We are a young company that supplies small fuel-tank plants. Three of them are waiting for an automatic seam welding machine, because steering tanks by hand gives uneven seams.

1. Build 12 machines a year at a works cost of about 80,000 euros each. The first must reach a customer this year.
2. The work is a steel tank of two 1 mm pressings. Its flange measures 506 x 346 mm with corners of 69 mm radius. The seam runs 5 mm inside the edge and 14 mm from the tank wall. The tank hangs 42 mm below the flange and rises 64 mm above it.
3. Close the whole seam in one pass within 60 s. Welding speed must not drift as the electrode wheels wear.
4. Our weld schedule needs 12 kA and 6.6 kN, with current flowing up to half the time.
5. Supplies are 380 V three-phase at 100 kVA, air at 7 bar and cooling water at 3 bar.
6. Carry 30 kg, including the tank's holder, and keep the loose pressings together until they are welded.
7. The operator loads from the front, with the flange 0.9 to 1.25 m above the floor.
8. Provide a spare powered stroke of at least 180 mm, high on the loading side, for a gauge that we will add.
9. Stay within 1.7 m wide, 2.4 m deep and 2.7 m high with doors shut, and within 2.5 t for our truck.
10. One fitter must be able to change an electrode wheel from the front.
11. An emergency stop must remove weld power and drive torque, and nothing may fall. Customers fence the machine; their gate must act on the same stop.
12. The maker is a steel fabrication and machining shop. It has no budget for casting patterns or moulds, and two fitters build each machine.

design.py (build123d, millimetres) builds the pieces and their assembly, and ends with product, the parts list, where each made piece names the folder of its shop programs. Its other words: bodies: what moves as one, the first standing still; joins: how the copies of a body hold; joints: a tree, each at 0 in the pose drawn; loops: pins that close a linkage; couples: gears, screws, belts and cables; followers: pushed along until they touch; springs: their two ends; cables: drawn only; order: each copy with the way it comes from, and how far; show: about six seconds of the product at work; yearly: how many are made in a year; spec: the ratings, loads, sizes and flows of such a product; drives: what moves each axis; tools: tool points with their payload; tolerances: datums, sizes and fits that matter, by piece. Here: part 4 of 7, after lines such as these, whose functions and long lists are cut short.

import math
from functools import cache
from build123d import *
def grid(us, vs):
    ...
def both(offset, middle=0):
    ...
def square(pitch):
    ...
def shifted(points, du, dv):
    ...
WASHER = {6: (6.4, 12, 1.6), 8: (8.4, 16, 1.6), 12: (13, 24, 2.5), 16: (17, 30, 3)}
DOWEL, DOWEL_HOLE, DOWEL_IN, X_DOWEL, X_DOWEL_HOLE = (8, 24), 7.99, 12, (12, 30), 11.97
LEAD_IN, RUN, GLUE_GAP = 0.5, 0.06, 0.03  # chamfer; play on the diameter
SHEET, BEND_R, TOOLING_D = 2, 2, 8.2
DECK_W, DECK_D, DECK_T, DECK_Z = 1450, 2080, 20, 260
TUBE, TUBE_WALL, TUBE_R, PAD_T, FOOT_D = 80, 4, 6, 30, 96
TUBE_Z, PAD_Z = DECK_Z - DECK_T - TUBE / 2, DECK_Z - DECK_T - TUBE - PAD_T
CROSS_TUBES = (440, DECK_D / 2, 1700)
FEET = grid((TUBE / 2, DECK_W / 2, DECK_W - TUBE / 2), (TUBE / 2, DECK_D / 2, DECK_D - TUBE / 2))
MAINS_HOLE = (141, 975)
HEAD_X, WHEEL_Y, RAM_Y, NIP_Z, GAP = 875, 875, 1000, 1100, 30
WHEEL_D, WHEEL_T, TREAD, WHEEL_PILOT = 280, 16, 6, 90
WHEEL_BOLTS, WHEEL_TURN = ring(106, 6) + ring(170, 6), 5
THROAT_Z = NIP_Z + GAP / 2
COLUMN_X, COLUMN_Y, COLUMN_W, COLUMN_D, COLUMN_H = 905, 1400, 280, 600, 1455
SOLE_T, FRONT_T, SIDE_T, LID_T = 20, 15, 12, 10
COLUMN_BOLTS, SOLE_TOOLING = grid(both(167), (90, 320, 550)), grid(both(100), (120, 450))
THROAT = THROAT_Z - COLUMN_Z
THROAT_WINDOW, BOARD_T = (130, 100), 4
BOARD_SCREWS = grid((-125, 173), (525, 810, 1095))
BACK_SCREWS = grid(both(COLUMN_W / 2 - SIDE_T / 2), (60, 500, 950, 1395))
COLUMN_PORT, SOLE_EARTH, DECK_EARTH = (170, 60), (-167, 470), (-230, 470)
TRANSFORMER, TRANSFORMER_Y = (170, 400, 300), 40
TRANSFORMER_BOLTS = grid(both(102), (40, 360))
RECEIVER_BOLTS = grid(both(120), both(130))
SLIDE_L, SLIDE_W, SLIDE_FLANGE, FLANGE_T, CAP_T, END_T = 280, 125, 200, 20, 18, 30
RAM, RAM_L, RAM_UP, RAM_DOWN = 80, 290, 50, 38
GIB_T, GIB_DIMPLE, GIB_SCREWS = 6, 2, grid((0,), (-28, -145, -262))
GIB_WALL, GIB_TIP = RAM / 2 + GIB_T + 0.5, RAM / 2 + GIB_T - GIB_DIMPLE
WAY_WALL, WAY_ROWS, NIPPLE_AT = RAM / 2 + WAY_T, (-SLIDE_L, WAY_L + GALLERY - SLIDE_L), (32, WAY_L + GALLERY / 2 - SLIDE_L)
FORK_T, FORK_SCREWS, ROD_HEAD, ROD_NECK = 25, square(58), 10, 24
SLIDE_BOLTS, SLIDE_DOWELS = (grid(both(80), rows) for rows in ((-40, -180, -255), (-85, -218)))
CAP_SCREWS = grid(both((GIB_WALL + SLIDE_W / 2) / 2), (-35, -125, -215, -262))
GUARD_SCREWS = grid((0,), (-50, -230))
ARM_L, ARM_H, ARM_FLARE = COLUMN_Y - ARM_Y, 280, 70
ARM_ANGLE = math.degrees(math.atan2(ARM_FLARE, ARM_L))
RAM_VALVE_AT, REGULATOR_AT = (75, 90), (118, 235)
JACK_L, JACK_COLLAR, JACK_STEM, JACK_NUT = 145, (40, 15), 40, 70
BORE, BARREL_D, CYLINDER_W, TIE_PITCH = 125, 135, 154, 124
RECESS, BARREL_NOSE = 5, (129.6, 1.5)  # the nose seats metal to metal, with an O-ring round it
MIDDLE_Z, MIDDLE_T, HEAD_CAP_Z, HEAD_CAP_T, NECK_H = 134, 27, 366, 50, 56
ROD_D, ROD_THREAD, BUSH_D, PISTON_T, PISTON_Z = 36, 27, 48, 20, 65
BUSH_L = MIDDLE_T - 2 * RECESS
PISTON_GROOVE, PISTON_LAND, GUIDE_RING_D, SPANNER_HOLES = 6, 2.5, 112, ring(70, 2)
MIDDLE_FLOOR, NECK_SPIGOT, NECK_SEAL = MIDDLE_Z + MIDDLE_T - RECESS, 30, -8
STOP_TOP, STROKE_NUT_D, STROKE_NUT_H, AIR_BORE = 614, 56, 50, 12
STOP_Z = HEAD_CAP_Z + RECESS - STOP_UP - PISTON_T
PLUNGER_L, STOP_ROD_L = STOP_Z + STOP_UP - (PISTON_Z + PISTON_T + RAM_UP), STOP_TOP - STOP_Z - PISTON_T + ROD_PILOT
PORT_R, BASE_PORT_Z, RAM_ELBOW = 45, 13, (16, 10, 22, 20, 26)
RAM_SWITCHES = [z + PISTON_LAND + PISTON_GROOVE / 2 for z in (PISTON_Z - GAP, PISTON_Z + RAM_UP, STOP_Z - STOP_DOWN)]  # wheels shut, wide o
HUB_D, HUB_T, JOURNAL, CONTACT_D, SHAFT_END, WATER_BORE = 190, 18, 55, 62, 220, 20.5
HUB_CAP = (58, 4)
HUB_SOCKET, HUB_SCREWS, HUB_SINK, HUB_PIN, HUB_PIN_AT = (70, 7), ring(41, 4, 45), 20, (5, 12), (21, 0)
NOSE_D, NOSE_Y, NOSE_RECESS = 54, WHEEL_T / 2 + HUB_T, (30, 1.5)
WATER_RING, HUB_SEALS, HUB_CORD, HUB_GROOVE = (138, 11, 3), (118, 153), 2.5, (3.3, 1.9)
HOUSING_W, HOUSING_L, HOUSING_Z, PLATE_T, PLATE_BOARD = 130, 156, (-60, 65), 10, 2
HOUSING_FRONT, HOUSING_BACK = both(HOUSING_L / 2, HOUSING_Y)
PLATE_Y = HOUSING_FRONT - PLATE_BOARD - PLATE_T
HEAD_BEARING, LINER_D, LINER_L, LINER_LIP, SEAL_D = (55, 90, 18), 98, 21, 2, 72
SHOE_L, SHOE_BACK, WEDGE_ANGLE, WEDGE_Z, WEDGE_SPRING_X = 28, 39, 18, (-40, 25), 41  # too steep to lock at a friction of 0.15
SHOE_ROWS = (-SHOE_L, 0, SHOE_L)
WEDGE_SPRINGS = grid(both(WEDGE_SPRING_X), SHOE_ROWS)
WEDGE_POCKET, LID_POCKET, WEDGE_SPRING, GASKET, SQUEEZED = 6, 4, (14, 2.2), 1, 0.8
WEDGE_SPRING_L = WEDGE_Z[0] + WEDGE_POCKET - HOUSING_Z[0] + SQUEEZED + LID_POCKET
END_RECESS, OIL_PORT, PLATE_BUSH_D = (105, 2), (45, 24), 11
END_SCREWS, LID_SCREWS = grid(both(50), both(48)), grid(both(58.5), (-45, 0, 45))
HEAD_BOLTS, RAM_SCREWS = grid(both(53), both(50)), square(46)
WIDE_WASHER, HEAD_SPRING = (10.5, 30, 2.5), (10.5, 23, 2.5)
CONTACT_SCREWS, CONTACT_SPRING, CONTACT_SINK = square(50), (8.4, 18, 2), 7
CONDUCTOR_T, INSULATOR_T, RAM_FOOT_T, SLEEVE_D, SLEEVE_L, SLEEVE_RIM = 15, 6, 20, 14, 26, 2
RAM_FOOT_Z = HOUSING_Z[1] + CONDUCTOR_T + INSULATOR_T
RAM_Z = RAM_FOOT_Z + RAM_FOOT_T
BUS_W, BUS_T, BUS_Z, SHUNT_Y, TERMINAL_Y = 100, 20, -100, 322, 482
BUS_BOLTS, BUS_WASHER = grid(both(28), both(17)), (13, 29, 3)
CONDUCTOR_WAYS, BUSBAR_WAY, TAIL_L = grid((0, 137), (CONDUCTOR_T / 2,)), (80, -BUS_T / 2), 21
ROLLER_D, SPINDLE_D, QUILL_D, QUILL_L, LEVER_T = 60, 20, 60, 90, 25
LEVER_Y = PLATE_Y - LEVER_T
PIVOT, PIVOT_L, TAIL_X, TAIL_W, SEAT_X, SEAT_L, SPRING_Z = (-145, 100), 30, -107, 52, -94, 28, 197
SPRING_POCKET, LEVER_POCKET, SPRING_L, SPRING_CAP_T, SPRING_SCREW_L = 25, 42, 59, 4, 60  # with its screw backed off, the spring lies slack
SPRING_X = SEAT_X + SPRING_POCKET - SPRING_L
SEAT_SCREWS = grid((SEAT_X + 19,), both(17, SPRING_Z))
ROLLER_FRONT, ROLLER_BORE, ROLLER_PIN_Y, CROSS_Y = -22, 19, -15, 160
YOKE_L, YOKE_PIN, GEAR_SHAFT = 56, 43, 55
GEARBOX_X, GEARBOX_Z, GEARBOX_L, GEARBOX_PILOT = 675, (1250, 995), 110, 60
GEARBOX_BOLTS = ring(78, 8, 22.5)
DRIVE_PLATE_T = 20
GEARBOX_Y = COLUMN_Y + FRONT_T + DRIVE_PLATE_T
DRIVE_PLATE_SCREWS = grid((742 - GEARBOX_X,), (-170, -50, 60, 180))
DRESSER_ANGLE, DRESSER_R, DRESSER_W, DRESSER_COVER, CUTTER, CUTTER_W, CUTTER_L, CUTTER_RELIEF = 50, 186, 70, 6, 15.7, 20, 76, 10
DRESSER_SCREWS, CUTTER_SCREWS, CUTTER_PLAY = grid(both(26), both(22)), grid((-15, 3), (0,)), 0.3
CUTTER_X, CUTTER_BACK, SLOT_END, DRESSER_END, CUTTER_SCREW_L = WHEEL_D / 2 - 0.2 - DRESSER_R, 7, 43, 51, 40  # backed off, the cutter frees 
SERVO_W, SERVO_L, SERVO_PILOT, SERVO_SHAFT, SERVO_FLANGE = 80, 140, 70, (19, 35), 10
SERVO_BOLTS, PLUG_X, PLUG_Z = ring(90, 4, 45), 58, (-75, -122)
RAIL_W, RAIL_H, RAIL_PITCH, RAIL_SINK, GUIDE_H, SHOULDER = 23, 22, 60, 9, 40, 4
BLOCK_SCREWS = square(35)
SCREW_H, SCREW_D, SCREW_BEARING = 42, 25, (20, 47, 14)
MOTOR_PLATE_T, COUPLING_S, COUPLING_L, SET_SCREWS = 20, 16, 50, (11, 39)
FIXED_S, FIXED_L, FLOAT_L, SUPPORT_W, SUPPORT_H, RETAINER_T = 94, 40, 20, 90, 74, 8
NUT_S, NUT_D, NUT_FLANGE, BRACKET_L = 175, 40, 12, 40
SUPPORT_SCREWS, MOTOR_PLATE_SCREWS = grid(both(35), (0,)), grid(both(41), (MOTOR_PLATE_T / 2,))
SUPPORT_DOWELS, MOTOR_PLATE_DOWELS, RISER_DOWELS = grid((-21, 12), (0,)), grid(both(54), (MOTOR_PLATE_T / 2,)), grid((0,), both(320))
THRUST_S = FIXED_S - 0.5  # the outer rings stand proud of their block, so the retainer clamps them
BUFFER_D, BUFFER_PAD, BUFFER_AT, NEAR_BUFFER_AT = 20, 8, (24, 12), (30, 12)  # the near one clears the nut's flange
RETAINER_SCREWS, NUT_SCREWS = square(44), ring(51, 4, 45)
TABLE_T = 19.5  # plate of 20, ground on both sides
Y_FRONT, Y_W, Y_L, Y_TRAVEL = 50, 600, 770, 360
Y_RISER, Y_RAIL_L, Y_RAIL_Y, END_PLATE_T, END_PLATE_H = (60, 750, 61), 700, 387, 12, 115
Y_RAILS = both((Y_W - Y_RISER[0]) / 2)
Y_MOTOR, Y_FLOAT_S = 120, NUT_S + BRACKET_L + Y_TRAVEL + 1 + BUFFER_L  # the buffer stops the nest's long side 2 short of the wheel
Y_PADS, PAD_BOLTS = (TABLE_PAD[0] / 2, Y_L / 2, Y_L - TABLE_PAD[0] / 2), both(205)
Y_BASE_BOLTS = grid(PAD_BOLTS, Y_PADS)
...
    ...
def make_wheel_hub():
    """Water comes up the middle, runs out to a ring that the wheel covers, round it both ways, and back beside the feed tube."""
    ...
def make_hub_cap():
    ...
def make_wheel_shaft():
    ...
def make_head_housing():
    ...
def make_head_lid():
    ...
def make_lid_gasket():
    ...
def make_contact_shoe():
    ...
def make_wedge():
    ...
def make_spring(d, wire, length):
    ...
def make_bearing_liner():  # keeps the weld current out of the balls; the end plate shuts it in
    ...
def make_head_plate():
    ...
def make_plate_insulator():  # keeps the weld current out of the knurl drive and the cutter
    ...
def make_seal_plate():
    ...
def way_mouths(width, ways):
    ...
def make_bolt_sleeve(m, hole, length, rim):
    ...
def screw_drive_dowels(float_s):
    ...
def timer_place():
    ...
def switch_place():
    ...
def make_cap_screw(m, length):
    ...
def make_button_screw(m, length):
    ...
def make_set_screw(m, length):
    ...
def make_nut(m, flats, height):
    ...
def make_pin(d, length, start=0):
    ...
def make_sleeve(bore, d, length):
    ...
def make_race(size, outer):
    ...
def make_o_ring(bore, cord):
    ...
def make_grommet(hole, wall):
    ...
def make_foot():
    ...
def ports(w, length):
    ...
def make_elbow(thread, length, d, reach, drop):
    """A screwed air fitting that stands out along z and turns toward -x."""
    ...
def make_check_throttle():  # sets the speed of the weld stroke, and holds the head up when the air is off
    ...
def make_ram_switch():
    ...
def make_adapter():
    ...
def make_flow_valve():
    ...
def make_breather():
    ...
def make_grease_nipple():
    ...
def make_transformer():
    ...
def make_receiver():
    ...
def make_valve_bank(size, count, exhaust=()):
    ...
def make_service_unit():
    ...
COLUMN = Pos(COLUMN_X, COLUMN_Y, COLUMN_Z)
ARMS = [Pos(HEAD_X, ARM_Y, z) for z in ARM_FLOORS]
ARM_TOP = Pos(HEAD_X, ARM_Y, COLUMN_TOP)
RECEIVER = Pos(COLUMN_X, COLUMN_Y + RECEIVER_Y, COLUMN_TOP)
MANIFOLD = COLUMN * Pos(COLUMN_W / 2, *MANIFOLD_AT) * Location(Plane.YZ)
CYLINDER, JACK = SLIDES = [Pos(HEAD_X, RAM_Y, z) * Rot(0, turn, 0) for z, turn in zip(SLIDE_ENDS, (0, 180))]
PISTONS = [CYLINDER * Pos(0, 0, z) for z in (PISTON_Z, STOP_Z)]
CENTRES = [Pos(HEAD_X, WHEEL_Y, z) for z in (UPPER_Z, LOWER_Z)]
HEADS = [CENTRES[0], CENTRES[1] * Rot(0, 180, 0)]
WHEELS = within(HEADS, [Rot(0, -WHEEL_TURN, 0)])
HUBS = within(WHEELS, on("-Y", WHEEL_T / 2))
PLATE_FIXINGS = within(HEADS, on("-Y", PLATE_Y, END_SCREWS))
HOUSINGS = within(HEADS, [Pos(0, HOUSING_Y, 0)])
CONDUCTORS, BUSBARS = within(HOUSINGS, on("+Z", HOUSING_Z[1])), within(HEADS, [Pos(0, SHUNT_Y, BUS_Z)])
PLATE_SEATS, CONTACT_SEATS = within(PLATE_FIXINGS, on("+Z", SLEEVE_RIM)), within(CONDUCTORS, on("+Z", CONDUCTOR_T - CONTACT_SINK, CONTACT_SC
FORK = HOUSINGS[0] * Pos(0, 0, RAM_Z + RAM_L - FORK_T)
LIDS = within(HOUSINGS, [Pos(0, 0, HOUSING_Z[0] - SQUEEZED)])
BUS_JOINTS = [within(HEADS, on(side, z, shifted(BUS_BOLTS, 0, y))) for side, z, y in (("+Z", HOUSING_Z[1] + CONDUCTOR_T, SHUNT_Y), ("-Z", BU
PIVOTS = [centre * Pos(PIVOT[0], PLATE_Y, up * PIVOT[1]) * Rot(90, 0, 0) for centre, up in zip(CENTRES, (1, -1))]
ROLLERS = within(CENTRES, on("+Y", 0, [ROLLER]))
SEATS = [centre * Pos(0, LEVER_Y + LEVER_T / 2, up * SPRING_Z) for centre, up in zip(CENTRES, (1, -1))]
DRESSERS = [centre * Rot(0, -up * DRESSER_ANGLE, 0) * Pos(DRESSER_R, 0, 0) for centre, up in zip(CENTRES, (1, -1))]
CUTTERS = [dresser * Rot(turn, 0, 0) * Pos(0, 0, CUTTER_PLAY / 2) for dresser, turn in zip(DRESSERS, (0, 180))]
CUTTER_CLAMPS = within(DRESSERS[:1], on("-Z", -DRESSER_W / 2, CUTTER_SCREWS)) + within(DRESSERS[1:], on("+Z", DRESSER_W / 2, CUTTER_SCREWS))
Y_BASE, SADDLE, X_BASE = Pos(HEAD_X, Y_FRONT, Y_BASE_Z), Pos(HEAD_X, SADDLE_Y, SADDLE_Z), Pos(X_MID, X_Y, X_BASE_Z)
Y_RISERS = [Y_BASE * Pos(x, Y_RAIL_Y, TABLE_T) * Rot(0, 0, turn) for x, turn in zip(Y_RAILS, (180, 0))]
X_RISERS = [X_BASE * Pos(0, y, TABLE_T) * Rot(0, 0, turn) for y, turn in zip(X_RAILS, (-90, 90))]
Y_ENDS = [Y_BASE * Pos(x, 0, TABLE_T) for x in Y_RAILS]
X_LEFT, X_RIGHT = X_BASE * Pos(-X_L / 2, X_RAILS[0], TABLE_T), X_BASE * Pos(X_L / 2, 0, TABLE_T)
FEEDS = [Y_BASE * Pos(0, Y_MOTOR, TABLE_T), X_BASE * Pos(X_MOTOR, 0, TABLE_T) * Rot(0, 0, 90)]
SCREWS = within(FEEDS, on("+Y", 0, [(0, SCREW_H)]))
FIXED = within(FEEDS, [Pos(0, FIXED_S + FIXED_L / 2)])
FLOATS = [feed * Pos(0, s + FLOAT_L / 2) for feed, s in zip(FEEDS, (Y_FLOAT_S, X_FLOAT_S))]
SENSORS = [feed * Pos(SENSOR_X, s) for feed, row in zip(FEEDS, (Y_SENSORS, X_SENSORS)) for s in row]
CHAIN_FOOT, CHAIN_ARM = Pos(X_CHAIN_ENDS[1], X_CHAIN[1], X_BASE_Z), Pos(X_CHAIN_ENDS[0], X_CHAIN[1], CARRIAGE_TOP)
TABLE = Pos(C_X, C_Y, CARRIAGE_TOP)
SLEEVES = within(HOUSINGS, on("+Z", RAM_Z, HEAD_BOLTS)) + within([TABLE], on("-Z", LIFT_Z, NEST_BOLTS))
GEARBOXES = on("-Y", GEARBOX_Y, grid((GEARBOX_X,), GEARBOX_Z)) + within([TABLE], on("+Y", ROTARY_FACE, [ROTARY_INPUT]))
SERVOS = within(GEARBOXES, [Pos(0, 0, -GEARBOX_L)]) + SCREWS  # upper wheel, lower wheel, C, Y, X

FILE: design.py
STATORS = [servo * Rot(0, 0, turn) for servo, turn in zip(SERVOS, (90, 90, 0, 0, -90))]
LIFT = TABLE * Pos(0, 0, GUIDE_Z) * Rot(0, 0, 180)
CLAMP = TABLE * Pos(0, 0, CLAMP_Z) * Rot(180, 0, 0)
AUX_SLIDE = TABLE * Pos(*AUX)
AUX_BARREL = AUX_SLIDE * Pos(AUX_L, 0, 0) * Rot(0, 90, 0)
AIR_PORTS = within([LIFT], ports(LIFT_W, LIFT_L)) + within([TABLE], on("-X", -SMALL_W / 2, grid((0,), both((CLAMP_L - CLAMP_CAP) / 2, CLAMP_Z + CLAMP_L / 2)[::-1]))) + within([AUX_BARREL], ports(SMALL_W, AUX_L))
ELBOWS = [port * Rot(0, 0, turn) for port, turn in zip(AIR_PORTS, (-90, -90, 0, 90, 180, 90))]
CABINET, PANEL = Pos(*CABINET_AT), Pos(*PANEL_AT)
EARTHS = [CABINET * Pos(*EARTH_AT, 2 * SHEET), COLUMN * Pos(*DECK_EARTH, -SOLE_T), COLUMN * Pos(*SOLE_EARTH)]
VENTS = within([CABINET], on("+Y", CABINET_L, FILTERS))
TOP, SWITCH = CABINET * Pos(*TOP_BOX_AT), CABINET * switch_place()
HATCHES = [CABINET * Pos(CABINET_W, CABINET_L / 2, z) * Location(Plane.YZ) for z in HATCH_Z]
TOP_COVER = TOP * Pos(TOP_BOX[0], TOP_BOX[1] / 2, TOP_HATCH_Z) * Location(Plane.YZ)
GLAND_COVER = CABINET * on("-Y", 0, [GLAND_PLATE_AT])[0]
COVER_FIXINGS = [cover * Pos(at) for cover, size in zip((*HATCHES, TOP_COVER, GLAND_COVER), (HATCH, HATCH, TOP_HATCH, GLAND_PLATE)) for at in cover_screws(size)]
COVER_FIXINGS += within([SWITCH], on("+Z", 0, SWITCH_SCREWS))
GLANDS = [GLAND_COVER * Pos(*at, SHEET) * Rot(0, 0, 30) for at in END_GLANDS] + within(HATCHES[1:], on("+Z", SHEET, BACK_GLANDS)) + within([PANEL], on("+Y", PANEL_D, [(90, PANEL_H / 2)]))
DOORS = [CABINET * Pos(0, y, DOOR_Z) * Rot(turn, 0, 0) for y, turn in zip(DOOR_Y, (0, 180))]
DOOR_STUDS = within(DOORS, on("+X", SHEET, [DOOR_EARTH]))
DOOR_LOCKS = within(DOORS, [Pos(0, y, z) * Rot(0, -90, 0) * Rot(0, 0, -math.copysign(90, z)) for y, z in LOCKS])
FACING_LEFT = Rot(0, -90, 0) * Rot(0, 0, -90)
HINGES = [CABINET * Pos(0, y, DOOR_Z + z) * FACING_LEFT * Rot(0, 0, turn) for y, turn in zip(HINGE_Y, (180, 0)) for z in HINGE_Z] + within([PANEL], on("+Y", PANEL_D, grid((PANEL_W + DOOR_GAP / 2,), PANEL_HINGES)))
HINGE_FIXINGS = [spot for x in both(HINGE_LEAF) for spot in within(HINGES, on("+Z", 0, hinge_holes((x,), (0,))))]
BOARD = CABINET * Pos(CHASSIS_X + SHEET - STANDOFF, *PCB_AT) * FACING_LEFT
HANDLE = PANEL * Pos(PANEL_W + DOOR_GAP + PANEL_DOOR, *HANDLE_AT) * Location(Plane.YZ)


def flipped(y):
    """A plate of each head: the lower one is turned over, so that its left stays left."""
    return [centre * Pos(0, y, 0) * Rot(turn, 0, 0) for centre, turn in zip(CENTRES, (0, 180))]


def cardan(k):
    """A cardan shaft's rear and front cross, the way between them, and the axis of the inner trunnions."""
    rear, front = (GEARBOXES[k] * Pos(0, 0, GEAR_SHAFT + 30)).position, (ROLLERS[k] * Pos(0, 0, CROSS_Y)).position
    way = (front - rear).normalized()
    return rear, front, way, way.cross(Vector(1, 0, 0)).normalized()


def on_chassis(name):
    return [CABINET * Pos(CHASSIS_X, *at) * FACING_LEFT for at in ELECTRICS[name][1]]


def ear_screws(frames, size):
    return within(frames, on("+Z", EAR_T, ears(size)))


def at_table(side, level, points=((0, 0),)):
    return within([TABLE], on(side, level, points))


def stage_dowels(risers, feed, float_s):
    return within(risers, on("-Z", DOWEL_IN, RISER_DOWELS)) + within([feed], on("-Z", DOWEL_IN, screw_drive_dowels(float_s)))


CARDANS = [cardan(0), cardan(1)]
CHASSIS_FIXINGS = [spot for name in LIGHT_UNITS for spot in ear_screws(on_chassis(name), ELECTRICS[name][0])]

# Standard parts that serve in several places
USES = {
    "Dowel": {
        "slides": within(SLIDES, on("-Y", RAM / 2 + FLANGE_T + DOWEL_IN, SLIDE_DOWELS)),
        "stages": stage_dowels(Y_RISERS, FEEDS[0], Y_FLOAT_S) + stage_dowels(X_RISERS, FEEDS[1], X_FLOAT_S),
        "brackets": [feed * Pos(0, NUT_S + BRACKET_L / 2, riser[2] + GUIDE_H - DOWEL_IN) for feed, riser in zip(FEEDS, (Y_RISER, X_RISER))],
        "fixture": [spot for z, points in ((0, ROTARY_DOWELS), (TURNTABLE_Z, SPINDLE_DOWELS), (BOX_Z, BOX_DOWELS), (GUIDE_Z, GUIDE_DOWELS)) for spot in at_table("+Z", z - DOWEL_IN, points)],
    },
    "Guard screw": {
        "slides": within(SLIDES, on("+X", SLIDE_W / 2 + SHEET, GUARD_SCREWS) + on("-X", -SLIDE_W / 2 - SHEET, GUARD_SCREWS)),
        "hubs": within(HUBS, on("+Z", WHEEL_T)),
        "duct": on("+Z", DECK_Z + SHEET, DUCT_SCREWS),
    },
    "Wheel screw": {"wheels": within(WHEELS, on("-Y", 0, WHEEL_BOLTS)), "hubs": within(HUBS, on("+Z", WHEEL_T - HUB_CAP[1] - HUB_SINK, HUB_SCREWS))},
    "Side plug": {"housings": within(HOUSINGS, on("+X", HOUSING_W / 2, [OIL_PORT])), "hubs": within(HUBS, hub_mouths())},
    "Housing washer": {"plates": PLATE_SEATS, "conductors": CONTACT_SEATS},
    "Housing screw": {use: within(seats, on("+Z", CONTACT_SPRING[2])) for use, seats in (("plates", PLATE_SEATS), ("conductors", CONTACT_SEATS))},
    "Hose tail": {"conductors": within(CONDUCTORS, way_mouths(HOUSING_W, CONDUCTOR_WAYS)), "busbars": within(BUSBARS, way_mouths(BUS_W, [BUSBAR_WAY]))},
    "Cutter screw": {
        "clamps": within(CUTTER_CLAMPS, on("+Z", CUTTER_SCREW_L - (DRESSER_W - CUTTER + CUTTER_PLAY) / 2)),
        "feeds": within(DRESSERS, on("+X", CUTTER_X + CUTTER_L + CUTTER_SCREW_L)),
    },
    "Cutter nut": {"clamps": CUTTER_CLAMPS, "feeds": within(DRESSERS, on("+X", DRESSER_END))},
}

# Where the copies of each repeated piece stand
PLACES = {
    **{name: sum(uses.values(), []) for name, uses in USES.items()},
    # Platform
    "End tube": [Pos(DECK_W / 2, y, TUBE_Z) * Rot(0, 0, turn) for y, turn in ((TUBE / 2, 0), (DECK_D - TUBE / 2, 180))],
    "Side tube": [Pos(x, DECK_D / 2, TUBE_Z) * Rot(0, 0, turn) for x, turn in ((TUBE / 2, -90), (DECK_W - TUBE / 2, 90))],
    "Cross tube": [Pos(DECK_W / 2, y, TUBE_Z) for y in CROSS_TUBES],
    "Foot pad": on("+Z", PAD_Z, FEET),
    "Table pad": on("+Z", DECK_Z, shifted(grid((0,), Y_PADS), HEAD_X, Y_FRONT)),
    "Foot": on("+Z", 0, FEET),
    "Foot sole": on("+Z", 0, FEET),
    "Foot nut": on("-Z", PAD_Z, FEET),
    # Column
    "Column side": [COLUMN * Pos(x, 0, 0) for x in both((COLUMN_W - SIDE_T) / 2)],
    "Arm plate": ARMS + [ARMS[1] * Pos(0, 0, ARM_H - LID_T)],
    "Arm web": within(ARMS, [Pos(LID_T - SLIDE_FLANGE / 2, 0, LID_T)]),
    "Flared web": within(ARMS, [Pos(SLIDE_FLANGE / 2, 0, LID_T) * Rot(0, 0, -ARM_ANGLE)]),
    "Arm face": within(SLIDES, [Pos(0, RAM / 2 + FLANGE_T, 0)]),
    "Panel rail": [PANEL * Pos(0, PANEL_D, z) for z in PANEL_RAILS],
    "Column washer": within([COLUMN], on("+Z", 0, COLUMN_BOLTS)),
    "Column bolt": within([COLUMN], on("+Z", WASHER[16][2], COLUMN_BOLTS)),
    "Back screw": within([COLUMN], on("+Y", COLUMN_D + SHEET, BACK_SCREWS)),
    "Board washer": within([COLUMN], on("-Y", -BOARD_T, BOARD_SCREWS)),
    "Board screw": within([COLUMN], on("-Y", -BOARD_T - WASHER[6][2], BOARD_SCREWS)),
    "Transformer bolt": within([COLUMN * Pos(0, TRANSFORMER_Y, THROAT)], on("-Z", -TRANSFORMER[2] / 2 - SIDE_T, TRANSFORMER_BOLTS)),
    "Receiver bolt": within([RECEIVER], on("+Z", 6, RECEIVER_BOLTS)),
    "Column unit screw": ear_screws([ARM_TOP * Pos(*RAM_VALVE_AT)], RAM_VALVE) + ear_screws([ARM_TOP * Pos(*REGULATOR_AT)], REGULATOR) + ear_screws([MANIFOLD], WATER_MANIFOLD),
    # Ram slides and cylinder
    "Slide housing": SLIDES,
    "Slide washer": within(SLIDES, on("-Y", RAM / 2, SLIDE_BOLTS)),
    "Slide bolt": within(SLIDES, on("-Y", RAM / 2 - WASHER[16][2], SLIDE_BOLTS)),
    "Slide cap": within(SLIDES, [Pos(0, -WAY_WALL, 0)]),
    "Cap screw": within(SLIDES, on("-Y", 7 - WAY_WALL - CAP_T, CAP_SCREWS)),
    "Way liner": within(SLIDES, [Pos(0, 0, z) * Rot(0, 0, turn) for turn in (0, 90, 180) for z in WAY_ROWS]),
    "Grease nipple": within(SLIDES, on("-X", -SLIDE_W / 2, [NIPPLE_AT])),
    "Gib": SLIDES,
    "Gib screw": within(SLIDES, on("+X", GIB_TIP + 16, GIB_SCREWS)),
    "Slide guard": SLIDES,
    "Fork screw": within([FORK], on("+Z", FORK_T - 9, FORK_SCREWS)),
    "Ram foot": within(HOUSINGS, on("+Z", RAM_FOOT_Z)),
    "Ram screw": within(HOUSINGS, on("-Z", RAM_FOOT_Z + 11, RAM_SCREWS)),
    "Barrel gasket": [CYLINDER * Pos(0, 0, z + up * BARREL_NOSE[1] / 2) for z, up in ((END_T - RECESS, 1), (MIDDLE_Z + RECESS, -1), (MIDDLE_FLOOR, 1), (HEAD_CAP_Z + RECESS, -1))],
    "Rod bush": [CYLINDER * Pos(0, 0, z - BUSH_L) for z in (END_T - RECESS, MIDDLE_FLOOR)],
    "Rod seal": [CYLINDER * Pos(0, 0, z) for z in (END_T - RECESS - BUSH_L / 2, MIDDLE_FLOOR - BUSH_L / 2, HEAD_CAP_Z + HEAD_CAP_T + NECK_SEAL)],
    "Piston": PISTONS,
    "Piston seal": within(PISTONS, on("+Z", PISTON_T - PISTON_LAND - PISTON_GROOVE / 2)),
    "Guide ring": within(PISTONS, on("+Z", PISTON_LAND)),
    "Stroke nut": [CYLINDER * Pos(0, 0, STOP_TOP - k * STROKE_NUT_H) for k in (2, 1)],
    "Tie rod": within([CYLINDER], on("+Z", 431, square(TIE_PITCH))),
    "Tie washer": within([CYLINDER], on("+Z", HEAD_CAP_Z + HEAD_CAP_T, square(TIE_PITCH))),
    "Tie nut": within([CYLINDER], on("+Z", HEAD_CAP_Z + HEAD_CAP_T + WASHER[12][2], square(TIE_PITCH))),
    "Ram switch": [CYLINDER * Pos(-TIE_PITCH / 2, TIE_PITCH / 2, z) * Rot(0, 0, 135) for z in RAM_SWITCHES],
    "Brass elbow": [CYLINDER * Pos(0, 0, STOP_TOP + 20) * Rot(0, 0, -100)],
    "Check throttle": [CYLINDER * Pos(SLIDE_FLANGE / 2, 0, BASE_PORT_Z) * Rot(0, 90, 0) * Rot(0, 0, -90)],
    # Wheel heads
    "Wheel": within(WHEELS, on("-Y", 0)),
    "Wheel hub": HUBS,
    "Hub pin": within(HUBS, on("+Z", -HUB_T - HUB_PIN[1] / 2, [HUB_PIN_AT])),
    "Hub cap": within(HUBS, on("+Z", WHEEL_T - HUB_CAP[1])),
    "Inner wheel seal": within(HUBS, on("+Z", -HUB_GROOVE[1] / 2)),
    "Outer wheel seal": within(HUBS, on("+Z", -HUB_GROOVE[1] / 2)),
    "Wheel shaft": within(WHEELS, on("+Y", 0)),
    "Nose seal": within(HEADS, on("+Y", NOSE_Y + NOSE_RECESS[1] / 2)),
    "Head housing": HOUSINGS,
    "Contact shoe": within(HOUSINGS, [Pos(0, y, 0) * Rot(0, 0, turn) for turn in (180, 0) for y in SHOE_ROWS]),
    "Wedge": within(HOUSINGS, [Pos(0, y, 0) * Rot(0, 0, turn) for turn in (180, 0) for y in SHOE_ROWS]),
    "Wedge spring": within(HOUSINGS, on("-Z", WEDGE_Z[0] + WEDGE_POCKET, WEDGE_SPRINGS)),
    "Lid gasket": within(HOUSINGS, on("-Z", HOUSING_Z[0])),
    "Head lid": LIDS,
    "Lid screw": within(LIDS, on("-Z", -LID_T, LID_SCREWS)),
    "Oil plug": within(LIDS, on("-Z", -LID_T)),
    "End seal": within(HEADS, on("+Y", HOUSING_FRONT + 1) + on("-Y", HOUSING_BACK - 1)),
    "Bearing liner": within(HEADS, on("+Y", HOUSING_FRONT) + on("-Y", HOUSING_BACK)),
    "Head bearing inner": within(HEADS, on("+Y", HOUSING_FRONT + LINER_LIP) + on("-Y", HOUSING_BACK - LINER_LIP)),
    "Head bearing outer": within(HEADS, on("+Y", HOUSING_FRONT + LINER_LIP) + on("-Y", HOUSING_BACK - LINER_LIP)),
    "Head plate": flipped(PLATE_Y + PLATE_T / 2),
    "Plate insulator": within(HEADS, on("-Y", HOUSING_FRONT)),
    "Plate bush": PLATE_FIXINGS,
    "Seal plate": within(HEADS, on("+Y", HOUSING_BACK)),
    "Shaft seal": within(HEADS, on("-Y", PLATE_Y + PLATE_T - 1) + on("+Y", HOUSING_BACK + 1)),
    "End screw": within(HEADS, on("+Y", HOUSING_BACK + PLATE_T, END_SCREWS)),
    "Union rotor": within(HEADS, on("+Y", SHAFT_END)),
    "Union body": within(HEADS, on("+Y", SHAFT_END)),
    "Conductor": CONDUCTORS,
    "Head insulator": within(HOUSINGS, on("+Z", RAM_FOOT_Z - INSULATOR_T)),
    "Bolt sleeve": SLEEVES,
    "Sleeve washer": within(SLEEVES, on("+Z", SLEEVE_RIM)),
    "Head washer": within(SLEEVES[:-4], on("+Z", SLEEVE_RIM + WIDE_WASHER[2])),
    "Head bolt": within(SLEEVES[:-4], on("+Z", SLEEVE_RIM + WIDE_WASHER[2] + HEAD_SPRING[2])),
    "Shunt": BUSBARS,
    "Shunt end": within(HEADS, [Pos(0, SHUNT_Y, HOUSING_Z[1])]),
    "Busbar": BUSBARS,
    "Bus washer": sum(BUS_JOINTS, []),
    "Conductor bolt": within(BUS_JOINTS[0], on("+Z", BUS_WASHER[2])),
    "Shunt bolt": within(BUS_JOINTS[1], on("+Z", BUS_WASHER[2])),
    "Terminal bolt": within(BUS_JOINTS[2], on("+Z", BUS_WASHER[2])),
    # Knurl drives and dressers
    "Lever": flipped(LEVER_Y + LEVER_T / 2),
    "Lever pivot": within(PIVOTS, on("+Z", PIVOT_L)),
    "Pivot washer": within(PIVOTS, on("+Z", LEVER_T + 0.2)),
    "Pivot nut": within(PIVOTS, on("-Z", -PLATE_T)),
    "Spring seat": within(SEATS, [Pos(SEAT_X, 0, 0)]),
    "Seat screw": within(SEATS, on("-Y", -LEVER_T / 2, shifted(SEAT_SCREWS, 0, -SPRING_Z))),
    "Lever spring": within(SEATS, on("+X", SPRING_X)),
    "Spring cap": within(SEATS, on("+X", SPRING_X)),
    "Spring screw": within(SEATS, on("-X", SPRING_X - SPRING_CAP_T - SPRING_SCREW_L)),
    "Spring nut": within(SEATS, on("-X", TAIL_X - TAIL_W)),
    "Roller quill": within(ROLLERS, on("+Z", LEVER_Y)),
    "Roller bearing inner": within(ROLLERS, on("+Z", LEVER_Y) + on("-Z", LEVER_Y + QUILL_L)),
    "Roller bearing outer": within(ROLLERS, on("+Z", LEVER_Y) + on("-Z", LEVER_Y + QUILL_L)),
    "Roller spindle": ROLLERS,
    "Knurl roller": ROLLERS,
    "Cross pin": [pin for k in (0, 1) for pin in within([ROLLERS[k]], on("+X", -20, [(0, ROLLER_PIN_Y), (0, CROSS_Y - YOKE_PIN)])) + [Pos(CARDANS[k][0]) * Pos(-20, YOKE_PIN, 0) * Rot(0, 90, 0)]],
    "Cardan yoke": [Location(Plane(at, (1, 0, 0), (0, y, 0))) for rear, front, _, _ in CARDANS for at, y in ((rear, 1), (front, -1))],
    "Cardan cross": [Location(Plane(at, (1, 0, 0), Vector(1, 0, 0).cross(pin))) for rear, front, _, pin in CARDANS for at in (rear, front)],
    "Cardan sleeve": [Location(Plane(rear, pin, way)) for rear, _, way, pin in CARDANS],
    "Cardan spline": [Location(Plane(front, pin, -way)) for _, front, way, pin in CARDANS],
    "Drive plate screw": on("+Y", GEARBOX_Y, shifted(DRIVE_PLATE_SCREWS, GEARBOX_X, THROAT_Z)),
    "Wheel gearbox": GEARBOXES[:2],
    "Wheel gearbox carrier": GEARBOXES[:2],
    "Wheel gearbox sun": SERVOS[:2],
    "Gearbox screw": within(GEARBOXES[:2], on("+Z", DRIVE_PLATE_T, GEARBOX_BOLTS)),
    "Dresser block": DRESSERS,
    "Dresser cover": within(DRESSERS, on("-Y", -CUTTER_W / 2)),
    "Cutter": within(CUTTERS, [Pos(CUTTER_X, 0, 0)]),
    "Dresser screw": within(DRESSERS, on("-Y", -CUTTER_W / 2 - DRESSER_COVER, DRESSER_SCREWS)),
    # Servo motors
    "Servo stator": STATORS,
    "Servo rotor": SERVOS,
    "Servo screw": within(SERVOS, on("-Z", -SERVO_FLANGE, SERVO_BOLTS)),
    # Y and X stages
    "Y base bolt": within([Y_BASE], on("+Z", TABLE_T - 11, Y_BASE_BOLTS)),
    "Y riser": Y_RISERS,
    "Y rail": within(Y_RISERS, on("+Z", Y_RISER[2])),
    "Y rail screw": within(Y_RISERS, on("+Z", Y_RISER[2] + RAIL_H - RAIL_SINK, rail_holes(Y_RAIL_L))),
    "Y end screw": within(Y_ENDS[:1], on("-Y", 8, [(-x, z) for x, z in Y_END_SCREWS])) + within(Y_ENDS[1:], on("-Y", 8, Y_END_SCREWS)),
    "X base bolt": within([X_BASE], on("+Z", TABLE_T - 11, X_BASE_BOLTS)),
    "X dowel": within([X_BASE], on("+Z", -18, X_DOWELS)),
    "X riser": X_RISERS,
    "X rail": within(X_RISERS, on("+Z", X_RISER[2])),
    "X rail screw": within(X_RISERS, on("+Z", X_RISER[2] + RAIL_H - RAIL_SINK, rail_holes(X_RAIL_L))),
    "X post screw": within([X_LEFT], on("-X", 8 - X_POST_T, X_END_SCREWS)),
    "X end screw": within([X_RIGHT * Pos(0, y, 0) for y in X_RAILS], on("+X", END_PLATE_T - 8, X_END_SCREWS)),
    "Riser screw": within(Y_RISERS, on("-Z", 9 - TABLE_T, grid((0,), riser_bolts(Y_RISER[1])))) + within(X_RISERS, on("-Z", 9 - TABLE_T, grid((0,), riser_bolts(X_L)))),
    "Guide block": within([SADDLE], on("+Z", -GUIDE_H, grid(Y_RAILS, Y_BLOCKS))) + [Pos(C_X + x, X_Y + y, CARRIAGE_Z - GUIDE_H) * Rot(0, 0, 90) for x, y in grid(X_BLOCKS, X_RAILS)],
    "Block screw": within(within([SADDLE], on("+Z", TABLE_T, grid(Y_RAILS, Y_BLOCKS))) + at_table("+Z", 0, shifted(grid(X_BLOCKS, X_RAILS), 0, X_Y - C_Y)), on("+Z", -7, BLOCK_SCREWS)),
    "Motor plate": FEEDS,
    "Motor plate screw": within(FEEDS, on("-Z", 9 - TABLE_T, MOTOR_PLATE_SCREWS)),
    "Fixed block": FIXED,
    "Float block": FLOATS,
    "Support screw": within([FIXED[0], FLOATS[0], FIXED[1], FLOATS[1]], on("+Z", SUPPORT_H - 20, SUPPORT_SCREWS)),
    "Bearing retainer": within(SCREWS, on("-Z", THRUST_S)),
    "Retainer screw": within(SCREWS, on("-Z", THRUST_S - RETAINER_T, RETAINER_SCREWS)),
    "Thrust bearing inner": within(SCREWS, on("+Z", THRUST_S + SCREW_BEARING[2]) + on("+Z", THRUST_S)),
    "Thrust bearing outer": within(SCREWS, on("+Z", THRUST_S + SCREW_BEARING[2]) + on("+Z", THRUST_S)),
    "Float bearing inner": within(FLOATS, on("+Y", -SCREW_BEARING[2] / 2, [(0, SCREW_H)])),
    "Float bearing outer": within(FLOATS, on("+Y", -SCREW_BEARING[2] / 2, [(0, SCREW_H)])),
    "Flange screw": within(SCREWS, on("-Z", NUT_S - NUT_FLANGE, NUT_SCREWS)),
    "Bracket screw": [feed * Pos(x, NUT_S + BRACKET_L / 2, riser[2] + GUIDE_H + TABLE_T - 9) for feed, riser in zip(FEEDS, (Y_RISER, X_RISER)) for x, _ in SUPPORT_SCREWS],
    "Bearing locknut": within(SCREWS, on("-Z", THRUST_S)),
    "Coupling": within(SCREWS, on("+Z", COUPLING_S)),
    "Coupling screw": within(SCREWS, on("-Y", -18, [(0, COUPLING_S + SET_SCREWS[0])]) + on("-Y", -17.5, [(0, COUPLING_S + SET_SCREWS[1])])),
    "Coupling guard": FEEDS,
    "Coupling guard screw": within(FEEDS, guard_fixings(SHEET, FIXED_S)),
    "Buffer": within(FLOATS[:1], on("-Y", -FLOAT_L / 2, [BUFFER_AT])) + within(FIXED, on("+Y", FIXED_L / 2, [NEAR_BUFFER_AT]))
    + within(FLOATS[1:], on("-Y", -FLOAT_L / 2, [BUFFER_AT])) + within(FEEDS[1:], on("+Y", NUT_S + BRACKET_L, [BUFFER_AT])),
    "Limit sensor": SENSORS,
    "Sensor screw": ear_screws(SENSORS, SENSOR),
    "Oiler screw": ear_screws([Y_BASE * Pos(*OILER_AT, TABLE_T)], OILER) + ear_screws([Y_BASE * Pos(*OIL_VALVE_AT, TABLE_T)], OIL_VALVE),
    "Bellows screw": within([Y_BASE], on("-Y", 6, Y_BELLOWS_FRONT)) + within([X_RIGHT], on("+X", END_PLATE_T - 6, grid(X_RAILS, (X_BELLOWS_H - 18,)))),

    "Y tab screw": within([SADDLE], on("+Z", TABLE_T + 2, shifted(Y_BELLOWS_SCREWS, 0, -SADDLE_D / 2))),
    "X tab screw": at_table("+Z", 2, shifted(X_BELLOWS_SCREWS, CARRIAGE_X[1], X_Y - C_Y)),
    "Chain plate screw": within([CHAIN_FOOT, CHAIN_ARM], on("+Z", LID_T - 6, CHAIN_PLATE_SCREWS)),
    "Chain end screw": on("+Z", DECK_Z + 2, shifted(grid(CHAIN_SCREWS, (0,)), Y_CHAIN[0], Y_CHAIN_ENDS[1])) + within([CHAIN_FOOT], on("+Z", LID_T + 2, grid((0,), CHAIN_SCREWS))),
    "Chain arm screw": within([CHAIN_ARM], on("+Z", LID_T, grid((0,), CHAIN_SCREWS))),
    "Hanger screw": on("+Z", X_BASE_Z + TABLE_T - 6, shifted(grid(CHAIN_SCREWS, (0,)), Y_CHAIN[0], Y_CHAIN_ENDS[0])),
    # Rotary unit
    "Hypoid bolt": at_table("+Z", ROTARY_FOOT, ROTARY_BOLTS),
    "C gearbox screw": within(GEARBOXES[2:], on("-Z", -SERVO_FLANGE, SERVO_BOLTS)),
    "Outer ring screw": at_table("+Z", ROTARY_H + C_SEAT_T - 6, C_OUTER_BOLTS),
    "Seal cover screw": at_table("+Z", ROTARY_H + C_SEAT_T + C_COVER_T - 6, ROTARY_SCREWS),
    "Turntable screw": at_table("+Z", BOX_Z - 6, C_INNER_BOLTS),
    # Lift and nest
    "Box front": at_table("+Z", BOX_Z, grid((0,), both((BOX_W - FIXTURE_T) / 2))),
    "Box side": [TABLE * Pos(x, 0, BOX_Z) * Rot(0, 0, 90) for x in both((BOX_W - FIXTURE_T) / 2)],
    "Box screw": at_table("+Z", BOX_Z + BOX_FLOOR_T, BOX_SCREWS),
    "Guide plate screw": at_table("+Z", GUIDE_Z + TABLE_T - 9, LIFT_SCREWS + GUIDE_SCREWS),
    "Ball bush": at_table("+Z", GUIDE_Z + TABLE_T, POSTS),
    "Bush screw": within(at_table("+Z", GUIDE_Z + TABLE_T, POSTS), on("+Z", BUSH_FLANGE, BUSH_SCREWS)),
    "Guide post": at_table("+Z", LIFT_Z - POST_L, POSTS),
    "Stop collar": at_table("-Z", LIFT_Z - POST_L, POSTS),
    "Post screw": at_table("+Z", LIFT_Z + FIXTURE_T - 9, POSTS) + at_table("-Z", LIFT_Z - POST_L - COLLAR_T, POSTS),
    "Nest bolt": within(SLEEVES[-4:], on("+Z", SLEEVE_RIM + WIDE_WASHER[2])),
    # Top clamp and auxiliary slide
    "Post bolt": at_table("+Z", POST_FOOT_T, shifted(POST_BOLTS, POST_X, 0)),
    "Arm cap": at_table("+X", ARM_TIP, [(0, CLAMP_ARM_Z + FRAME_TUBE / 2)]) + at_table("-X", POST_X - FRAME_TUBE / 2, [(0, CLAMP_ARM_Z + FRAME_TUBE / 2)]),
    "Clamp plate screw": at_table("+Z", CLAMP_Z - 7, CLAMP_PLATE_SCREWS),
    "Clamp cylinder screw": within([CLAMP], on("+Z", CLAMP_PLATE_T - 7, SMALL_SCREWS)),
    "Swivel nut": [TABLE * Pos(0, 0, SWIVEL_TOP - SWIVEL_BEARING[2] - k * ROD_NUT[2]) for k in (1, 2)],
    "Bar screw": at_table("-Z", BAR_Z + 5, SWIVEL_SCREWS),
    "Clamp pad": at_table("+Z", BAR_Z - CLAMP_PAD[2], grid(both(CLAMP_PAD_X), (0,))),
    "Pad screw": within(at_table("+Z", BAR_Z, grid(both(CLAMP_PAD_X), (0,))), on("-Z", -10, CLAMP_PAD_SCREWS)),
    "Aux screw": within([AUX_SLIDE], on("+X", AUX_L + AUX_PLATE_T - 7, SMALL_SCREWS) + on("-X", -AUX_PLATE_T, SMALL_SCREWS)),
    "Tube elbow": ELBOWS[:2] + ELBOWS[4:],
    "Clamp elbow": ELBOWS[2:4],
    "Hose grommet": at_table("-Y", -FRAME_TUBE / 2, [*grid((POST_X,), POST_HOLES), (ARM_HOLE, CLAMP_ARM_Z + FRAME_TUBE / 2)]),
    "Valve screw": ear_screws([TABLE * Pos(*VALVE_AT)], TABLE_VALVE) + ear_screws([TABLE * Pos(*LIFT_VALVE_AT)], LIFT_VALVE),
    # Cabinet
    "Door stop": within(DOORS, [Pos(SHEET, 0, z) * Rot(90, 0, 0) for z in both(DOOR[1] / 2 + DOOR_GAP)]),
    "Top box end": [TOP, TOP * Pos(0, TOP_BOX[1] - SHEET, 0)],
    "Cabinet bolt": within([CABINET], on("+Z", 2 * SHEET, CABINET_BOLTS)),
    "Earth lock washer": EARTHS,
    "Earth lug": within(EARTHS, on("+Z", 1)),
    "Earth screw": within(EARTHS, on("+Z", 1 + SHEET)),
    "Door stud": within(DOOR_STUDS, on("+Z", -SHEET)),
    "Door lock washer": DOOR_STUDS,
    "Door earth lug": within(DOOR_STUDS, on("+Z", 1)),
    "Door earth nut": within(DOOR_STUDS, on("+Z", 1 + SHEET)),
    "Filter nut": within(VENTS, on("-Z", -SHEET, cover_screws(FILTER))),
    "Filter screw": within(VENTS, on("+Z", 7, cover_screws(FILTER))),
    "Hatch nut": within(COVER_FIXINGS, on("-Z", -SHEET)),
    "Hatch screw": within(COVER_FIXINGS, on("+Z", SHEET)),
    "Gland": GLANDS,
    "Gland nut": within(GLANDS, on("-Z", -SHEET)),
    "Cabinet door": DOORS,
    "Frame leaf": HINGES,
    "Door leaf": HINGES,
    "Hinge nut": within(HINGE_FIXINGS, on("-Z", -SHEET)),
    "Hinge screw": within(HINGE_FIXINGS, on("+Z", 4)),
    "Door lock": DOOR_LOCKS,
    "Lock barrel": DOOR_LOCKS,
    "Lock nut": within(DOOR_LOCKS, on("-Z", -SHEET)),
    "Lock tongue": within(DOOR_LOCKS, on("+Z", -LOCK_L - TONGUE_T)) + [HANDLE * Pos(0, 0, -LOCK_L) * Rot(180, 0, 90)],
    "Tongue screw": within([*DOOR_LOCKS, HANDLE], on("-Z", -LOCK_L - TONGUE_T)),
    "Weld inverter": on_chassis("Weld inverter"),
    "Inverter nut": within(on_chassis("Weld inverter"), on("-Z", -SHEET, INVERTER_BOLTS)),
    "Inverter screw": within(on_chassis("Weld inverter"), on("+Z", EAR_T, INVERTER_BOLTS)),
    "Main breaker": on_chassis("Main breaker"),
    "Drive breaker": on_chassis("Drive breaker"),
    "Control breaker": on_chassis("Control breaker"),
    "Contactor": on_chassis("Contactor"),
    "Servo drive": on_chassis("Servo drive"),
    "Motion PLC": on_chassis("Motion PLC"),
    "Power supply": on_chassis("Power supply"),
    "Safety relay": on_chassis("Safety relay"),
    "Terminal strip": on_chassis("Terminal strip"),
    "Chassis nut": within(CHASSIS_FIXINGS, on("-Z", -EAR_T - SHEET)),
    "Chassis screw": CHASSIS_FIXINGS,
    "Standoff": within([BOARD], on("+Z", -STANDOFF, PCB_HOLES)),
    "PCB screw": within([BOARD], on("+Z", PCB[2], PCB_HOLES)),
    "Timer nut": within([TOP * timer_place()], on("-Z", -SHEET, TIMER_SCREWS)),
    "Timer screw": within([TOP * timer_place()], on("+Z", 7, TIMER_SCREWS)),
    # Operator box
    "Panel end": [PANEL, PANEL * Pos(0, 0, PANEL_H - SHEET)],
    "Panel door end": [PANEL * Pos(PANEL_W + DOOR_GAP, 0, z) for z in (0, PANEL_H - SHEET)],
    "Panel nut": within([PANEL], on("-Y", PANEL_D - SHEET, grid(PANEL_BOLTS, PANEL_RAILS))),
    "Panel bolt": within([PANEL], on("+Y", PANEL_D + FRONT_T, grid(PANEL_BOLTS, PANEL_RAILS))),
    "Touch screen": within([PANEL], on("-Y", 0, [SCREEN_AT])),
    "Screen screw": within([PANEL], on("+Y", SHEET, shifted(SCREEN_SCREWS, *SCREEN_AT))),
    "Stop button": within([PANEL], on("-Y", 0, BUTTONS[1:2])),
    "Selector": within([PANEL], on("-Y", 0, BUTTONS[::2])),
    "Button nut": within([PANEL], on("+Y", SHEET, BUTTONS)),
    "Handle screw": within([HANDLE], on("-Z", -SHEET, HANDLE_SCREWS)),
}

if __name__ == "__main__":
    assembly = Compound(children=[
        Pos(0, 0, DECK_Z - DECK_T) * make_deck(),  # Deck-1
        *[place * make_frame_tube(DECK_W) for place in PLACES["End tube"]],  # End tube
        *[place * make_frame_tube(DECK_D) for place in PLACES["Side tube"]],  # Side tube
        *[place * make_frame_tube(DECK_W - 2 * TUBE, False) for place in PLACES["Cross tube"]],  # Cross tube
        *[place * make_foot_pad() for place in PLACES["Foot pad"]],  # Foot pad
        *[place * make_table_pad() for place in PLACES["Table pad"]],  # Table pad
        *[place * make_foot() for place in PLACES["Foot"]],  # Foot
        *[place * make_pin(FOOT_D + 2, 8) for place in PLACES["Foot sole"]],  # Foot sole
        *[place * make_nut(20, 30, 10) for place in PLACES["Foot nut"]],  # Foot nut
        Pos(0, 0, 0) * make_duct(),  # Duct-1
        Pos(*MAINS_HOLE, DECK_Z) * make_grommet(CABLE_HOLE, DECK_T),  # Deck grommet-1
        COLUMN * Pos(0, 0, -SOLE_T) * make_column_sole(),  # Column sole-1
        COLUMN * make_column_front(),  # Column front-1
        *[place * make_column_side() for place in PLACES["Column side"]],  # Column side
        COLUMN * Pos(0, 0, COLUMN_H) * make_column_lid(),  # Column lid-1
        COLUMN * Rot(90, 0, 0) * make_column_toe(),  # Column toe-1
        COLUMN * Pos(0, 0, THROAT - TRANSFORMER[2] / 2) * make_transformer_shelf(),  # Transformer shelf-1
        *[place * make_arm_plate() for place in PLACES["Arm plate"]],  # Arm plate
        ARM_TOP * Pos(0, 0, -LID_T) * make_arm_plate(True),  # Arm top-1
        *[place * make_arm_web() for place in PLACES["Arm web"]],  # Arm web
        *[place * make_arm_web(True) for place in PLACES["Flared web"]],  # Flared web
        *[place * make_arm_face() for place in PLACES["Arm face"]],  # Arm face
        *[place * make_panel_rail() for place in PLACES["Panel rail"]],  # Panel rail
        *[place * make_sleeve(*WASHER[16]) for place in PLACES["Column washer"]],  # Column washer
        *[place * make_cap_screw(16, 40) for place in PLACES["Column bolt"]],  # Column bolt
        COLUMN * Pos(0, COLUMN_D, 0) * make_column_back(),  # Column back-1
        *[place * make_button_screw(5, 10) for place in PLACES["Back screw"]],  # Back screw
        COLUMN * make_throat_board(),  # Throat board-1
        *[place * make_sleeve(*WASHER[6]) for place in PLACES["Board washer"]],  # Board washer
        *[place * make_button_screw(6, 16) for place in PLACES["Board screw"]],  # Board screw
        COLUMN * Pos(0, TRANSFORMER_Y, THROAT) * make_transformer(),  # Transformer-1
        *[place * make_cap_screw(10, 25) for place in PLACES["Transformer bolt"]],  # Transformer bolt
        RECEIVER * make_receiver(),  # Air receiver-1
        *[place * make_cap_screw(8, 16) for place in PLACES["Receiver bolt"]],  # Receiver bolt
        ARM_TOP * Pos(*RAM_VALVE_AT) * make_valve_bank(RAM_VALVE, 2),  # Ram valve-1
        ARM_TOP * Pos(*REGULATOR_AT) * make_service_unit(),  # Regulator-1
        MANIFOLD * make_valve_bank(WATER_MANIFOLD, 2),  # Water manifold-1
        *[place * make_cap_screw(4, 10) for place in PLACES["Column unit screw"]],  # Column unit screw
        *[place * make_slide_housing() for place in PLACES["Slide housing"]],  # Slide housing
        *[place * make_sleeve(*WASHER[16]) for place in PLACES["Slide washer"]],  # Slide washer
        *[place * make_cap_screw(16, 40) for place in PLACES["Slide bolt"]],  # Slide bolt
        *[place * make_pin(*DOWEL) for place in PLACES["Dowel"]],  # Dowel
        *[place * make_slide_cap() for place in PLACES["Slide cap"]],  # Slide cap
        *[place * make_cap_screw(6, 25) for place in PLACES["Cap screw"]],  # Cap screw
        *[place * make_way_liner() for place in PLACES["Way liner"]],  # Way liner
        *[place * make_grease_nipple() for place in PLACES["Grease nipple"]],  # Grease nipple
        *[place * make_gib() for place in PLACES["Gib"]],  # Gib
        *[place * make_set_screw(8, 16) for place in PLACES["Gib screw"]],  # Gib screw
        *[place * make_slide_guard() for place in PLACES["Slide guard"]],  # Slide guard
        *[place * make_button_screw(5, 10) for place in PLACES["Guard screw"]],  # Guard screw
        HOUSINGS[0] * Pos(0, 0, RAM_Z) * make_ram(RAM_L - FORK_T, FORK_SCREWS, 8, 18),  # Upper ram-1
        FORK * make_rod_fork(),  # Rod fork-1
        *[place * make_cap_screw(8, 30) for place in PLACES["Fork screw"]],  # Fork screw
        HOUSINGS[1] * Pos(0, 0, RAM_Z) * make_ram(RAM_L, [(0, 0)], 20, JACK_NUT),  # Lower ram-1
        *[place * make_ram_foot() for place in PLACES["Ram foot"]],  # Ram foot
        *[place * make_cap_screw(10, 30) for place in PLACES["Ram screw"]],  # Ram screw
        JACK * make_jack_shelf(),  # Jack shelf-1
        JACK * Rot(0, 180, 0) * make_jack_screw(),  # Jack screw-1
        JACK * Pos(0, 0, END_T) * make_nut(16, 24, 14.8),  # Jack locknut-1
        CYLINDER * make_cylinder_base(),  # Cylinder base-1
        CYLINDER * Pos(0, 0, MIDDLE_Z) * make_middle_plate(),  # Middle plate-1
        CYLINDER * Pos(0, 0, HEAD_CAP_Z) * make_cylinder_cap(),  # Cylinder cap-1
        CYLINDER * Pos(0, 0, END_T - RECESS) * make_barrel(MIDDLE_Z - END_T),  # Lower barrel-1
        CYLINDER * Pos(0, 0, MIDDLE_FLOOR) * make_barrel(HEAD_CAP_Z - MIDDLE_Z - MIDDLE_T),  # Upper barrel-1
        *[place * make_o_ring(130, 2) for place in PLACES["Barrel gasket"]],  # Barrel gasket
        *[place * make_rod_bush() for place in PLACES["Rod bush"]],  # Rod bush
        CYLINDER * Pos(0, 0, HEAD_CAP_Z + HEAD_CAP_T) * make_cylinder_neck(),  # Cylinder neck-1
        *[place * make_o_ring(35.5, 3) for place in PLACES["Rod seal"]],  # Rod seal
        *[place * make_piston() for place in PLACES["Piston"]],  # Piston
        *[place * make_o_ring(116, 5) for place in PLACES["Piston seal"]],  # Piston seal
        *[place * make_sleeve(GUIDE_RING_D, BORE - RUN, PISTON_GROOVE - 0.1) for place in PLACES["Guide ring"]],  # Guide ring
        CYLINDER * Pos(0, 0, PISTON_Z) * make_piston_rod(),  # Piston rod-1
        CYLINDER * Pos(0, 0, STOP_Z) * make_stop_plunger(),  # Stop plunger-1
        CYLINDER * Pos(0, 0, STOP_TOP - STOP_ROD_L) * make_stop_rod(),  # Stop rod-1
        *[place * make_stroke_nut() for place in PLACES["Stroke nut"]],  # Stroke nut
        *[place * make_pin(12, 430, -430) for place in PLACES["Tie rod"]],  # Tie rod
        *[place * make_sleeve(*WASHER[12]) for place in PLACES["Tie washer"]],  # Tie washer
        *[place * make_nut(12, 18, 10.8) for place in PLACES["Tie nut"]],  # Tie nut
        *[place * make_ram_switch() for place in PLACES["Ram switch"]],  # Ram switch
        CYLINDER * Pos(0, 0, STOP_TOP) * make_adapter(),  # Swivel adapter-1
        *[place * make_elbow(*RAM_ELBOW) for place in PLACES["Brass elbow"]],  # Brass elbow
        *[place * make_check_throttle() for place in PLACES["Check throttle"]],  # Check throttle
        CYLINDER * Pos(-CYLINDER_W / 2, 0, HEAD_CAP_Z + HEAD_CAP_T / 2) * Rot(0, -90, 0) * make_elbow(16, 10, 23, 33, 50),  # Port elbow-1
        CYLINDER * Pos(-CYLINDER_W / 2 - 32, 0, HEAD_CAP_Z - 15) * Rot(180, 0, 0) * make_flow_valve(),  # Flow valve-1
        CYLINDER * Pos(0, -CYLINDER_W / 2, MIDDLE_Z + MIDDLE_T / 2) * Rot(90, 0, 0) * make_breather(),  # Breather-1
        *[place * make_wheel() for place in PLACES["Wheel"]],  # Wheel
        *[place * make_cap_screw(8, 25) for place in PLACES["Wheel screw"]],  # Wheel screw
        *[place * make_wheel_hub() for place in PLACES["Wheel hub"]],  # Wheel hub
        *[place * make_pin(*HUB_PIN) for place in PLACES["Hub pin"]],  # Hub pin
        *[place * make_hub_cap() for place in PLACES["Hub cap"]],  # Hub cap
        *[place * make_o_ring(HUB_SEALS[0], HUB_CORD) for place in PLACES["Inner wheel seal"]],  # Inner wheel seal
        *[place * make_o_ring(HUB_SEALS[1], HUB_CORD) for place in PLACES["Outer wheel seal"]],  # Outer wheel seal
        *[place * make_wheel_shaft() for place in PLACES["Wheel shaft"]],  # Wheel shaft
        *[place * make_o_ring(26, 2) for place in PLACES["Nose seal"]],  # Nose seal
        *[place * make_head_housing() for place in PLACES["Head housing"]],  # Head housing
        *[place * make_contact_shoe() for place in PLACES["Contact shoe"]],  # Contact shoe
        *[place * make_wedge() for place in PLACES["Wedge"]],  # Wedge
        *[place * make_spring(*WEDGE_SPRING, WEDGE_SPRING_L) for place in PLACES["Wedge spring"]],  # Wedge spring
        *[place * make_lid_gasket() for place in PLACES["Lid gasket"]],  # Lid gasket
        *[place * make_head_lid() for place in PLACES["Head lid"]],  # Head lid
        *[place * make_cap_screw(5, 20) for place in PLACES["Lid screw"]],  # Lid screw
        *[place * make_set_screw(18, 10) for place in PLACES["Oil plug"]],  # Oil plug
        *[place * make_set_screw(12, 10) for place in PLACES["Side plug"]],  # Side plug
        *[place * make_o_ring(100, 2.5) for place in PLACES["End seal"]],  # End seal
        *[place * make_bearing_liner() for place in PLACES["Bearing liner"]],  # Bearing liner
        *[place * make_race(HEAD_BEARING, False) for place in PLACES["Head bearing inner"]],  # Head bearing inner
        *[place * make_race(HEAD_BEARING, True) for place in PLACES["Head bearing outer"]],  # Head bearing outer
        *[place * make_head_plate() for place in PLACES["Head plate"]],  # Head plate
        *[place * make_plate_insulator() for place in PLACES["Plate insulator"]],  # Plate insulator
        *[place * make_bolt_sleeve(8, PLATE_BUSH_D, PLATE_T, WASHER[8][1] + 2) for place in PLACES["Plate bush"]],  # Plate bush
        *[place * make_seal_plate() for place in PLACES["Seal plate"]],  # Seal plate
        *[place * make_sleeve(NOSE_D, SEAL_D, 8) for place in PLACES["Shaft seal"]],  # Shaft seal
        *[place * make_cap_screw(8, 25) for place in PLACES["End screw"]],  # End screw
